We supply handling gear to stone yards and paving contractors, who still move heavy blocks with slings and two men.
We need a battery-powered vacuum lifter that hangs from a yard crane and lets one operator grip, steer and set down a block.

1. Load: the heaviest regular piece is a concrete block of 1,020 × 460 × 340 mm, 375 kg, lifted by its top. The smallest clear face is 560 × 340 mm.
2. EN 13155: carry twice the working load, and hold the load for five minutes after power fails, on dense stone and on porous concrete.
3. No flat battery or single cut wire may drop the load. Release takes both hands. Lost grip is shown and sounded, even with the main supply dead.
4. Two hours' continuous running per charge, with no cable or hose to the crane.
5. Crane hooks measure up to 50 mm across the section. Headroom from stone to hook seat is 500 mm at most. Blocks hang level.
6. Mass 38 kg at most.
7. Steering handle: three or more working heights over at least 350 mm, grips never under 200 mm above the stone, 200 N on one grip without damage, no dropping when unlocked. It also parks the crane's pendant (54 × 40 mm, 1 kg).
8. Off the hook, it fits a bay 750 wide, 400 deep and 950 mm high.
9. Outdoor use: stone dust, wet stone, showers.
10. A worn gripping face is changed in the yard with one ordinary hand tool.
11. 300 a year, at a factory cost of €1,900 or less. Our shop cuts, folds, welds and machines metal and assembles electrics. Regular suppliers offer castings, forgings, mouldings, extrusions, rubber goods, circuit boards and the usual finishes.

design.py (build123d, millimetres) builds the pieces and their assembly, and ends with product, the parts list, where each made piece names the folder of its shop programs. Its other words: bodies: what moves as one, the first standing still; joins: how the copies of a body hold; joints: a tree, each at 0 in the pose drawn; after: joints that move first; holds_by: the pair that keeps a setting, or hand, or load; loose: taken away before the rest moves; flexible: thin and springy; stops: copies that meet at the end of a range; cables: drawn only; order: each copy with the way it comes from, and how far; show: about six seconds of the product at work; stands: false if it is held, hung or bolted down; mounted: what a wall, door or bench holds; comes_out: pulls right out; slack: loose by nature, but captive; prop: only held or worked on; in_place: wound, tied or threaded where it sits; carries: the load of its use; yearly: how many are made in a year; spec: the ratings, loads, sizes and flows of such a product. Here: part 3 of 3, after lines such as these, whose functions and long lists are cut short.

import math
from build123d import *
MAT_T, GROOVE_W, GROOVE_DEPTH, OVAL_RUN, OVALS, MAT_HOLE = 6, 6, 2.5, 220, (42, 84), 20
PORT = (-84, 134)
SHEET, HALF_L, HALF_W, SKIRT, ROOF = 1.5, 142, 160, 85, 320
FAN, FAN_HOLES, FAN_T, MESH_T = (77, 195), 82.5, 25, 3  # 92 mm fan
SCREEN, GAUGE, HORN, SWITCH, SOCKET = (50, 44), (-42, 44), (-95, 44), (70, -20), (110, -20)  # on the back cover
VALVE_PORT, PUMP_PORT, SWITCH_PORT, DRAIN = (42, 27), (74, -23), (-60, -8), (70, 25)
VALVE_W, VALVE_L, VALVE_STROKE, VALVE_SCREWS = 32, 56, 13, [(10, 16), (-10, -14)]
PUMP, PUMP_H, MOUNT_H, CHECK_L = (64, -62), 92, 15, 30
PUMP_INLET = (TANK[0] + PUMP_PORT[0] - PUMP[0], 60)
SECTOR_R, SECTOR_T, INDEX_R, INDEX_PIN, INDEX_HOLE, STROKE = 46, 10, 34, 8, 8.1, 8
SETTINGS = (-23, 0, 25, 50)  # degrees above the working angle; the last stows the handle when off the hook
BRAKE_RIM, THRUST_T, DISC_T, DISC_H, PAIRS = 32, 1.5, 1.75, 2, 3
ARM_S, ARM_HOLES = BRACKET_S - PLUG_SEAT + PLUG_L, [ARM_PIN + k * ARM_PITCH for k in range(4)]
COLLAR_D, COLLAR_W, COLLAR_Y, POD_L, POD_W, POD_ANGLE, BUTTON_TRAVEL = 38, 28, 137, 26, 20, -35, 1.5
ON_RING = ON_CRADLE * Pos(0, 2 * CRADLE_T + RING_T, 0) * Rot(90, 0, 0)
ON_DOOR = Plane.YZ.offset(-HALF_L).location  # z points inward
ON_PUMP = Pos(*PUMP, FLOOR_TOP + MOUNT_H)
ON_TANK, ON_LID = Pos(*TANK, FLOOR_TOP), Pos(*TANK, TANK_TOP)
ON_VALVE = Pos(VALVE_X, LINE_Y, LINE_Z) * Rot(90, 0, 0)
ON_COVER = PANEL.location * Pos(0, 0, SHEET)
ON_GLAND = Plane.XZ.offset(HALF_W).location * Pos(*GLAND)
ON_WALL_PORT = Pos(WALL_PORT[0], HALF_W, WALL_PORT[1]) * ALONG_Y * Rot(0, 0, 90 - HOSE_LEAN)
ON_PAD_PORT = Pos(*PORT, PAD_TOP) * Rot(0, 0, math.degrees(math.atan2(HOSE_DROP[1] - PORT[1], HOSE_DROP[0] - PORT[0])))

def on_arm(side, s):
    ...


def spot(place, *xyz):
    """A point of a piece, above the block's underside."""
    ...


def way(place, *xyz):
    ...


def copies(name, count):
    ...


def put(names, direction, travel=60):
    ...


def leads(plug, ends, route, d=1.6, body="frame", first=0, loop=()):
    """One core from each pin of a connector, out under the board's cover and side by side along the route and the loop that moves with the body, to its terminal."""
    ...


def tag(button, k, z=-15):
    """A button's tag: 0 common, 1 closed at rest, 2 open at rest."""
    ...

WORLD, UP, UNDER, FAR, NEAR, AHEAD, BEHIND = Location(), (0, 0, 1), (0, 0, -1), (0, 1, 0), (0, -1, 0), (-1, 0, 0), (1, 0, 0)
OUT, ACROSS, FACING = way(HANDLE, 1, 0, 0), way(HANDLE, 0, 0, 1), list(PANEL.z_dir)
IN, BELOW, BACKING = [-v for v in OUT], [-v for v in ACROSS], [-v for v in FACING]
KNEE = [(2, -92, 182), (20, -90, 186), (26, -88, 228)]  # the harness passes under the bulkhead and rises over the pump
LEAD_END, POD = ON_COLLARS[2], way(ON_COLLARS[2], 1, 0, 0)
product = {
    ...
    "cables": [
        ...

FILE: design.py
        *leads("switch", [spot(ON_COVER, SWITCH[0] + x, SWITCH[1], -16) for x in (-3.5, 3.5)], [*KNEE, (95, -70, 218), (103, -35, 196), (103, 50, 190)], 2.6),
        *leads("charge", [spot(ON_COVER, SOCKET[0] + x, SOCKET[1], -13) for x in (-2, 2)], [*KNEE, (95, -76, 214), (106, -35, 182), (104, 95, 178)]),
        *leads("screen", [spot(ON_COVER, SCREEN[0] + x, SCREEN[1] - 14, -15) for x in (-7.5, -2.5, 2.5, 7.5)], [*KNEE, (90, -72, 222), (102, -35, 212), (99, 35, 222)], 1.2),
        *leads("horn", [spot(ON_COVER, HORN[0] + x, HORN[1], -29) for x in (-5, 5)], [*KNEE, (60, -95, 242)], 1.2),
        *leads("panel", [tag(2, 0), tag(2, 1)], [*KNEE, (60, -125, 240)], 1.2),
        *leads("panel", [tag(3, 1), tag(3, 2)], [*KNEE, (92, -74, 220), (102, -35, 205), (100, 105, 215)], 1.2, first=2),

        {"d": 1.2, "finish": "blue plastic", "through": [["frame", at] for at in (tag(2, 2), *[spot(ON_COVER, u, 8, -12) for u in (-120, 120)], tag(3, 0))]},
        *leads("valve", [spot(ON_VALVE, x, -23, 48) for x in (-5, 5)], [(-34, -60, 190), (-34, -36, 250)]),
        *leads("tank", [spot(ON_LID, SWITCH_PORT[0] + x, SWITCH_PORT[1] - 18, 18) for x in (-4, 4)], [(-38, -55, 190), (-45, -20, 250), (-50, -4, 305), (-51, 22, 311), (-54, 52, 308)], 1.2),
        # the fan's lead doubles back at the sill, and this loop lets the door down to its stop
        *leads("fan", [spot(ON_DOOR, FAN[0] - 46, FAN[1] - y, SHEET + 20) for y in (28, 32)], [(-32, -60, 175), (-38, 6, 140), (-70, 6, 118), (-112, 4, 116), (-126, 14, 122)],
               1.2, "door", loop=[(-110, 24, 132), (-80, 20, 140), (-84, 18, 160), (-110, 20, 165)]),

        # the control lead: four cores and an earthed screen, which leave their sheath at the gland
        *leads("handle", [spot(ON_GLAND, k - 2, 0, -8) for k in range(5)], [(-32, -135, 165), (-48, -149, 138), (-70, -148, 128)], 1.2),
        {"d": 7, "finish": "black rubber", "through": [
            ["frame", spot(ON_GLAND, 0, 0, -8), NEAR], ["frame", spot(ON_GLAND, 0, 0, 25), NEAR], ["frame", spot(WORLD, -66, -204, 117)], ["frame", spot(WORLD, -52, -196, 102)], ["frame", spot(WORLD, -36, -184, 102)],
            ["handle", spot(on_arm(-1, 25), 0, 20, 36)], ["handle", spot(on_arm(-1, 58), 0, 26, 31)], ["handle", spot(on_arm(-1, 130), 0, 24, 0)],
            *[["handle", spot(on_arm(-1, ARM_S + s), 0, 14, -16), OUT] for s in ARM_HOLES[1:3]],
            *[["handle", spot(on_arm(-1, s), 0, y, z)] for s, y, z in ((490, 8, -34), (522, 14, -34), (542, 24, -16), (548, 32, 2), (548, 48, 8), (545, 64, 0), (546, 72, -18), (565, 76, -30), (610, 80, -32))],
            ["handle", spot(LEAD_END, 34, -10, 0)], *[["handle", spot(LEAD_END, x, 0, 0), way(LEAD_END, -1, 0, 0)] for x in (18, 0)]]},
        *[{"d": 1.2, "finish": "black plastic", "through": [["handle", at] for at in (spot(LEAD_END, 0, 0, 0), tag(button, k, -POD_L), tag(button, k))]} for button, k in ((0, 0), (0, 1), (1, 1), (1, 2))],
        {"d": 1.2, "finish": "blue plastic", "through": [["handle", at] for at in (tag(0, 2), tag(0, 2, -POD_L), tag(1, 0, -POD_L), tag(1, 0))]}],
    "order": [
        put("Beam-1", UP), put("Spine-1", UP), put("Index plate-1", NEAR), put("Stop plate-1", FAR),

        {"group": "floor", "steps": [put("Floor-1", UP), put("Battery tray-1", UP), put(copies("Mount nut", 8), UNDER, 30), put(["Side nut-1", "Side nut-2"], FAR, 20), put(["Side nut-4", "Side nut-5"], NEAR, 20)]},
        put("@floor", UP, 300),  # the welded frame is now drilled and coated
        {"group": "tank", "steps": [*[put(f"Tank {end}-1", UP) for end in ("base", "tube", "lid")], put(["Elbow-3", "Elbow-4", "Vacuum switch-1"], UP)]},
        put("@tank", UP, 250), put(copies("Tank screw", 4), UP), put("Drain cock-1", UNDER, 30),
        {"group": "bulkhead", "steps": [put("Bulkhead-1", UP), put("Side nut-3", FAR, 20), put(copies("Standoff", 4), BEHIND, 30)]},
        put("@bulkhead", BEHIND, 150), put(copies("Bulkhead lock washer", 2), BEHIND), put(copies("Bulkhead screw", 2), BEHIND),
        {"group": "board", "steps": [put("Board-1", UP), put("Vacuum sensor-1", AHEAD)]}, put("@board", AHEAD), put(copies("Board spacer", 4), AHEAD),
        {"group": "hood", "steps": [put("Board cover-1", AHEAD), put(copies("Holder nut", 2), BEHIND), put("Cell holder-1", AHEAD), put(copies("Board screw", 6)[4:], AHEAD)]},
        put("@hood", AHEAD), put(copies("Board screw", 4), AHEAD), put("Backup cell-1", AHEAD),
        {"group": "valve", "steps": [put(["Valve-1", "Valve spool-1"], UP), put("Fitting-1", FAR), put("Nipple-1", AHEAD), put("Filter-1", AHEAD), put("Elbow-2", AHEAD)]},
        put("@valve", AHEAD, 120), put(copies("Valve screw", 2), BEHIND),
        put(copies("Pump mount", 4), UP), put("Pump-1", UP, 200), put(copies("Pump screw", 4), UP), put("Check valve-1", UP), put("Fitting-2", UP),
        {"put": ["Link tube-1", "Pump tube-1", "Sensor tube-1"], "in_place": "threaded"},  # tubes and hose are bent into place and pushed home
        {"put": ["Battery-1"], "path": [[0, 0, 16], [-150, 0, 0]]}, {"put": ["Battery strap-1"], "in_place": "threaded"},
        {"group": "door", "steps": [
            put("Door-1", UP), *[put([f"Hinge-{k}", f"Hinge leaf-{k}"], BEHIND) for k in (1, 2)], put(["Lock-1", "Lock plug-1"], AHEAD), put("Lock nut-1", BEHIND),
            put("Dust mesh-1", BEHIND), put("Fan-1", BEHIND), put(copies("Fan screw", 4), AHEAD), put(copies("Fan nut", 4), BEHIND), put("Lock cam-1", BEHIND), put("Cam screw-1", BEHIND)]},
        put("@door", AHEAD, 100), put(copies("Hinge nut", 4), BEHIND, 20),
        {"group": "housing", "steps": [
            put("Housing-1", UP), put("Roof cap-1", UP), put(copies("Cover nut", 6), BACKING, 20), put("Lug seal-1", UNDER),
            put("Gland-1", NEAR), put("Gland nut-1", FAR), put("Wall elbow-1", FAR), put("Wall nut-1", NEAR), put("Elbow-1", NEAR)]},
        put("@housing", UP, 320), *[put(copies(name, 5)[:3], NEAR) for name in ("Side lock washer", "Side screw")], *[put(copies(name, 5)[3:], FAR) for name in ("Side lock washer", "Side screw")],
        {"group": "controls", "steps": [
            put("Back cover-1", FACING), put(["Vacuum gauge-1", "Charging socket-1"], FACING), put(["Gauge nut-1", "Socket nut-1"], BACKING), put("Horn-1", FACING), put("Horn nut-1", BACKING),
            *[put([f"Panel button-{k}", f"Panel cap-{k}"], FACING) for k in (1, 2)], put(copies("Button nut", 2), BACKING), put(["Screen-1", "Power switch-1", "Socket cap-1"], FACING)]},
        put("@controls", FACING, 80), put(copies("Cover lock washer", 6), FACING), put(copies("Cover screw", 6), FACING),
        {"put": ["Filter tube-1", "Gauge tube-1"], "in_place": "threaded"},  # through the door
        {"group": "pad", "steps": [
            {"group": "bracket", "steps": [put("Pad base-1", UP), put("Foot-1", UP)]},
            put("Suction plate-1", UP), put("@bracket", UP), put(copies("Pad screw", 4), UNDER), put(copies("Pad washer", 4), UP), put(copies("Pad nut", 4), UP),
            put("Face mat-1", UNDER), put("Seal-1", UNDER), put("Pad elbow-1", UP)]},
        put("@pad", UNDER, 120), {"put": copies("Coupling pin", 2), "from": AHEAD, "travel": 110}, put(copies("R-clip", 2), UNDER, 30),
        put("Hose clamp-1", way(ON_PAD_PORT, 1, 0, 0), 30), put("Hose clamp-2", way(ON_WALL_PORT, 1, 0, 0), 30), {"put": ["Pad hose-1"], "in_place": "threaded"},
        {"put": ["Shackle-1"], "from": UP, "travel": 100}, put(copies("Lug spacer", 4)[::2], FAR), put(copies("Lug spacer", 4)[1::2], FAR), put("Shackle pin-1", BEHIND, 110), put("Keeper pin-1", NEAR, 30),
        *[{"group": f"arm {k}", "steps": [
            put(f"Arm-{k}", UP), put(f"Arm plug-{k}", IN, 100), put(f"Tee stem-{k}", OUT, 100), put([f"Arm pin-{2 * k - 1}", f"Arm pin-{2 * k}"], ACROSS),
            put(f"Corner block-{k}", OUT, 120), put(f"Clamp screw-{k}", BELOW), put(f"Plug dowel-{k}", IN), put(bracket, IN), put(f"Plug screw-{k}", IN, 25), put(bush, inner)]}
          for k, bracket, bush, inner in ((1, "Index bracket-1", "Pivot bush-1", FAR), (2, "Stop bracket-1", "Brake bush-1", NEAR))],
        {"group": "far arm", "steps": [put("@arm 2", UP), put("Stop screw-1", NEAR)]},
        put("@arm 1", NEAR), put("Brace-1", FAR), put("@far arm", FAR), put(copies("Brace pin", 2), ACROSS),
        put("Pivot washer-1", NEAR), put("Pivot screw-1", NEAR), *[put(c, FAR) for c in ("Friction washer-1", *copies("Disc spring", 2 * PAIRS), "Pivot washer-2", "Brake screw-1")],
        {"group": "plunger", "steps": [put(["Plunger-1", "Plunger knob-1"], NEAR), put("Plunger nut-1", FAR)]}, put("@plunger", NEAR), put(copies("Cable clip", 2), BELOW),
        {"group": "bar", "steps": [
            {"group": "cradle", "steps": [put("Cradle-1", UP), put("Cradle ring-1", way(ON_RING, 0, -1, 0))]}, put("Handlebar-1", UP), put("@cradle", FAR, 350), put("Ring screw-1", way(ON_RING, 0, -1, 0)),
            *[put(f"{name}-{k}", side, 250) for name in ("Bar insert", "Button collar") for k, side in ((1, NEAR), (2, FAR))],
            put(copies("Collar screw", 2), way(LEAD_END, -1, 0, 0)), put("Grommet-1", POD), *[put([f"Button-{k}", f"Button cap-{k}"], POD) for k in (1, 2)], put(copies("Button screw", 2), way(LEAD_END, 0, -1, 0), 20),
            *[put(f"{name}-{k}", side, 250) for name in ("Tee sleeve", "Grip") for k, side in ((1, NEAR), (2, FAR))]]},
        put("@bar", OUT), put(copies("Tee screw", 2), OUT), put("Concrete block-1", UNDER)],
    "show": [
        {"move": {"plunger": STROKE}, "seconds": 0.3}, {"move": {"handle": SETTINGS[2]}, "seconds": 0.7}, {"move": {"plunger": 0}, "seconds": 0.2},
        {"move": {"grip": BUTTON_TRAVEL, "release": BUTTON_TRAVEL, "valve": VALVE_STROKE}, "seconds": 0.5}, {"move": {"grip": 0, "release": 0, "block": 120}, "seconds": 0.8}, {"move": {"block": 0}, "seconds": 0.8},
        {"move": {"grip": BUTTON_TRAVEL, "valve": 0}, "seconds": 0.5}, {"move": {"grip": 0}, "light": True, "seconds": 1},
        {"move": {"lock": 90}, "seconds": 0.3}, {"move": {"door": 90}, "seconds": 1.2}],
    "carries": [{"on": ["Suction plate-1"], "newtons": 3730}],
    "stands": False, "mounted": ["Shackle-1"],  # at work it hangs from the crane's hook; idle, it stands on its pad
    "spec": {
        "volts": 24, "watts": 115, "run_hours": 2.5, "grams": 34500, "mates": [["Suction plate-1", "G1/4"]],
        "loads": [{"on": "Grip-2", "newtons": 200, "way": BELOW}],
        "flows": [{"of": "air", "bar": 0.75, "in": spot(WORLD, *PORT, MAT_T + 3), "out": spot(ON_PUMP, PUMP_INLET[0], -PUMP_INLET[1] - 17, PUMP_H - 14), "open": {"valve": 0}, "shut": {"valve": VALVE_STROKE}, "bore": 6}]}}
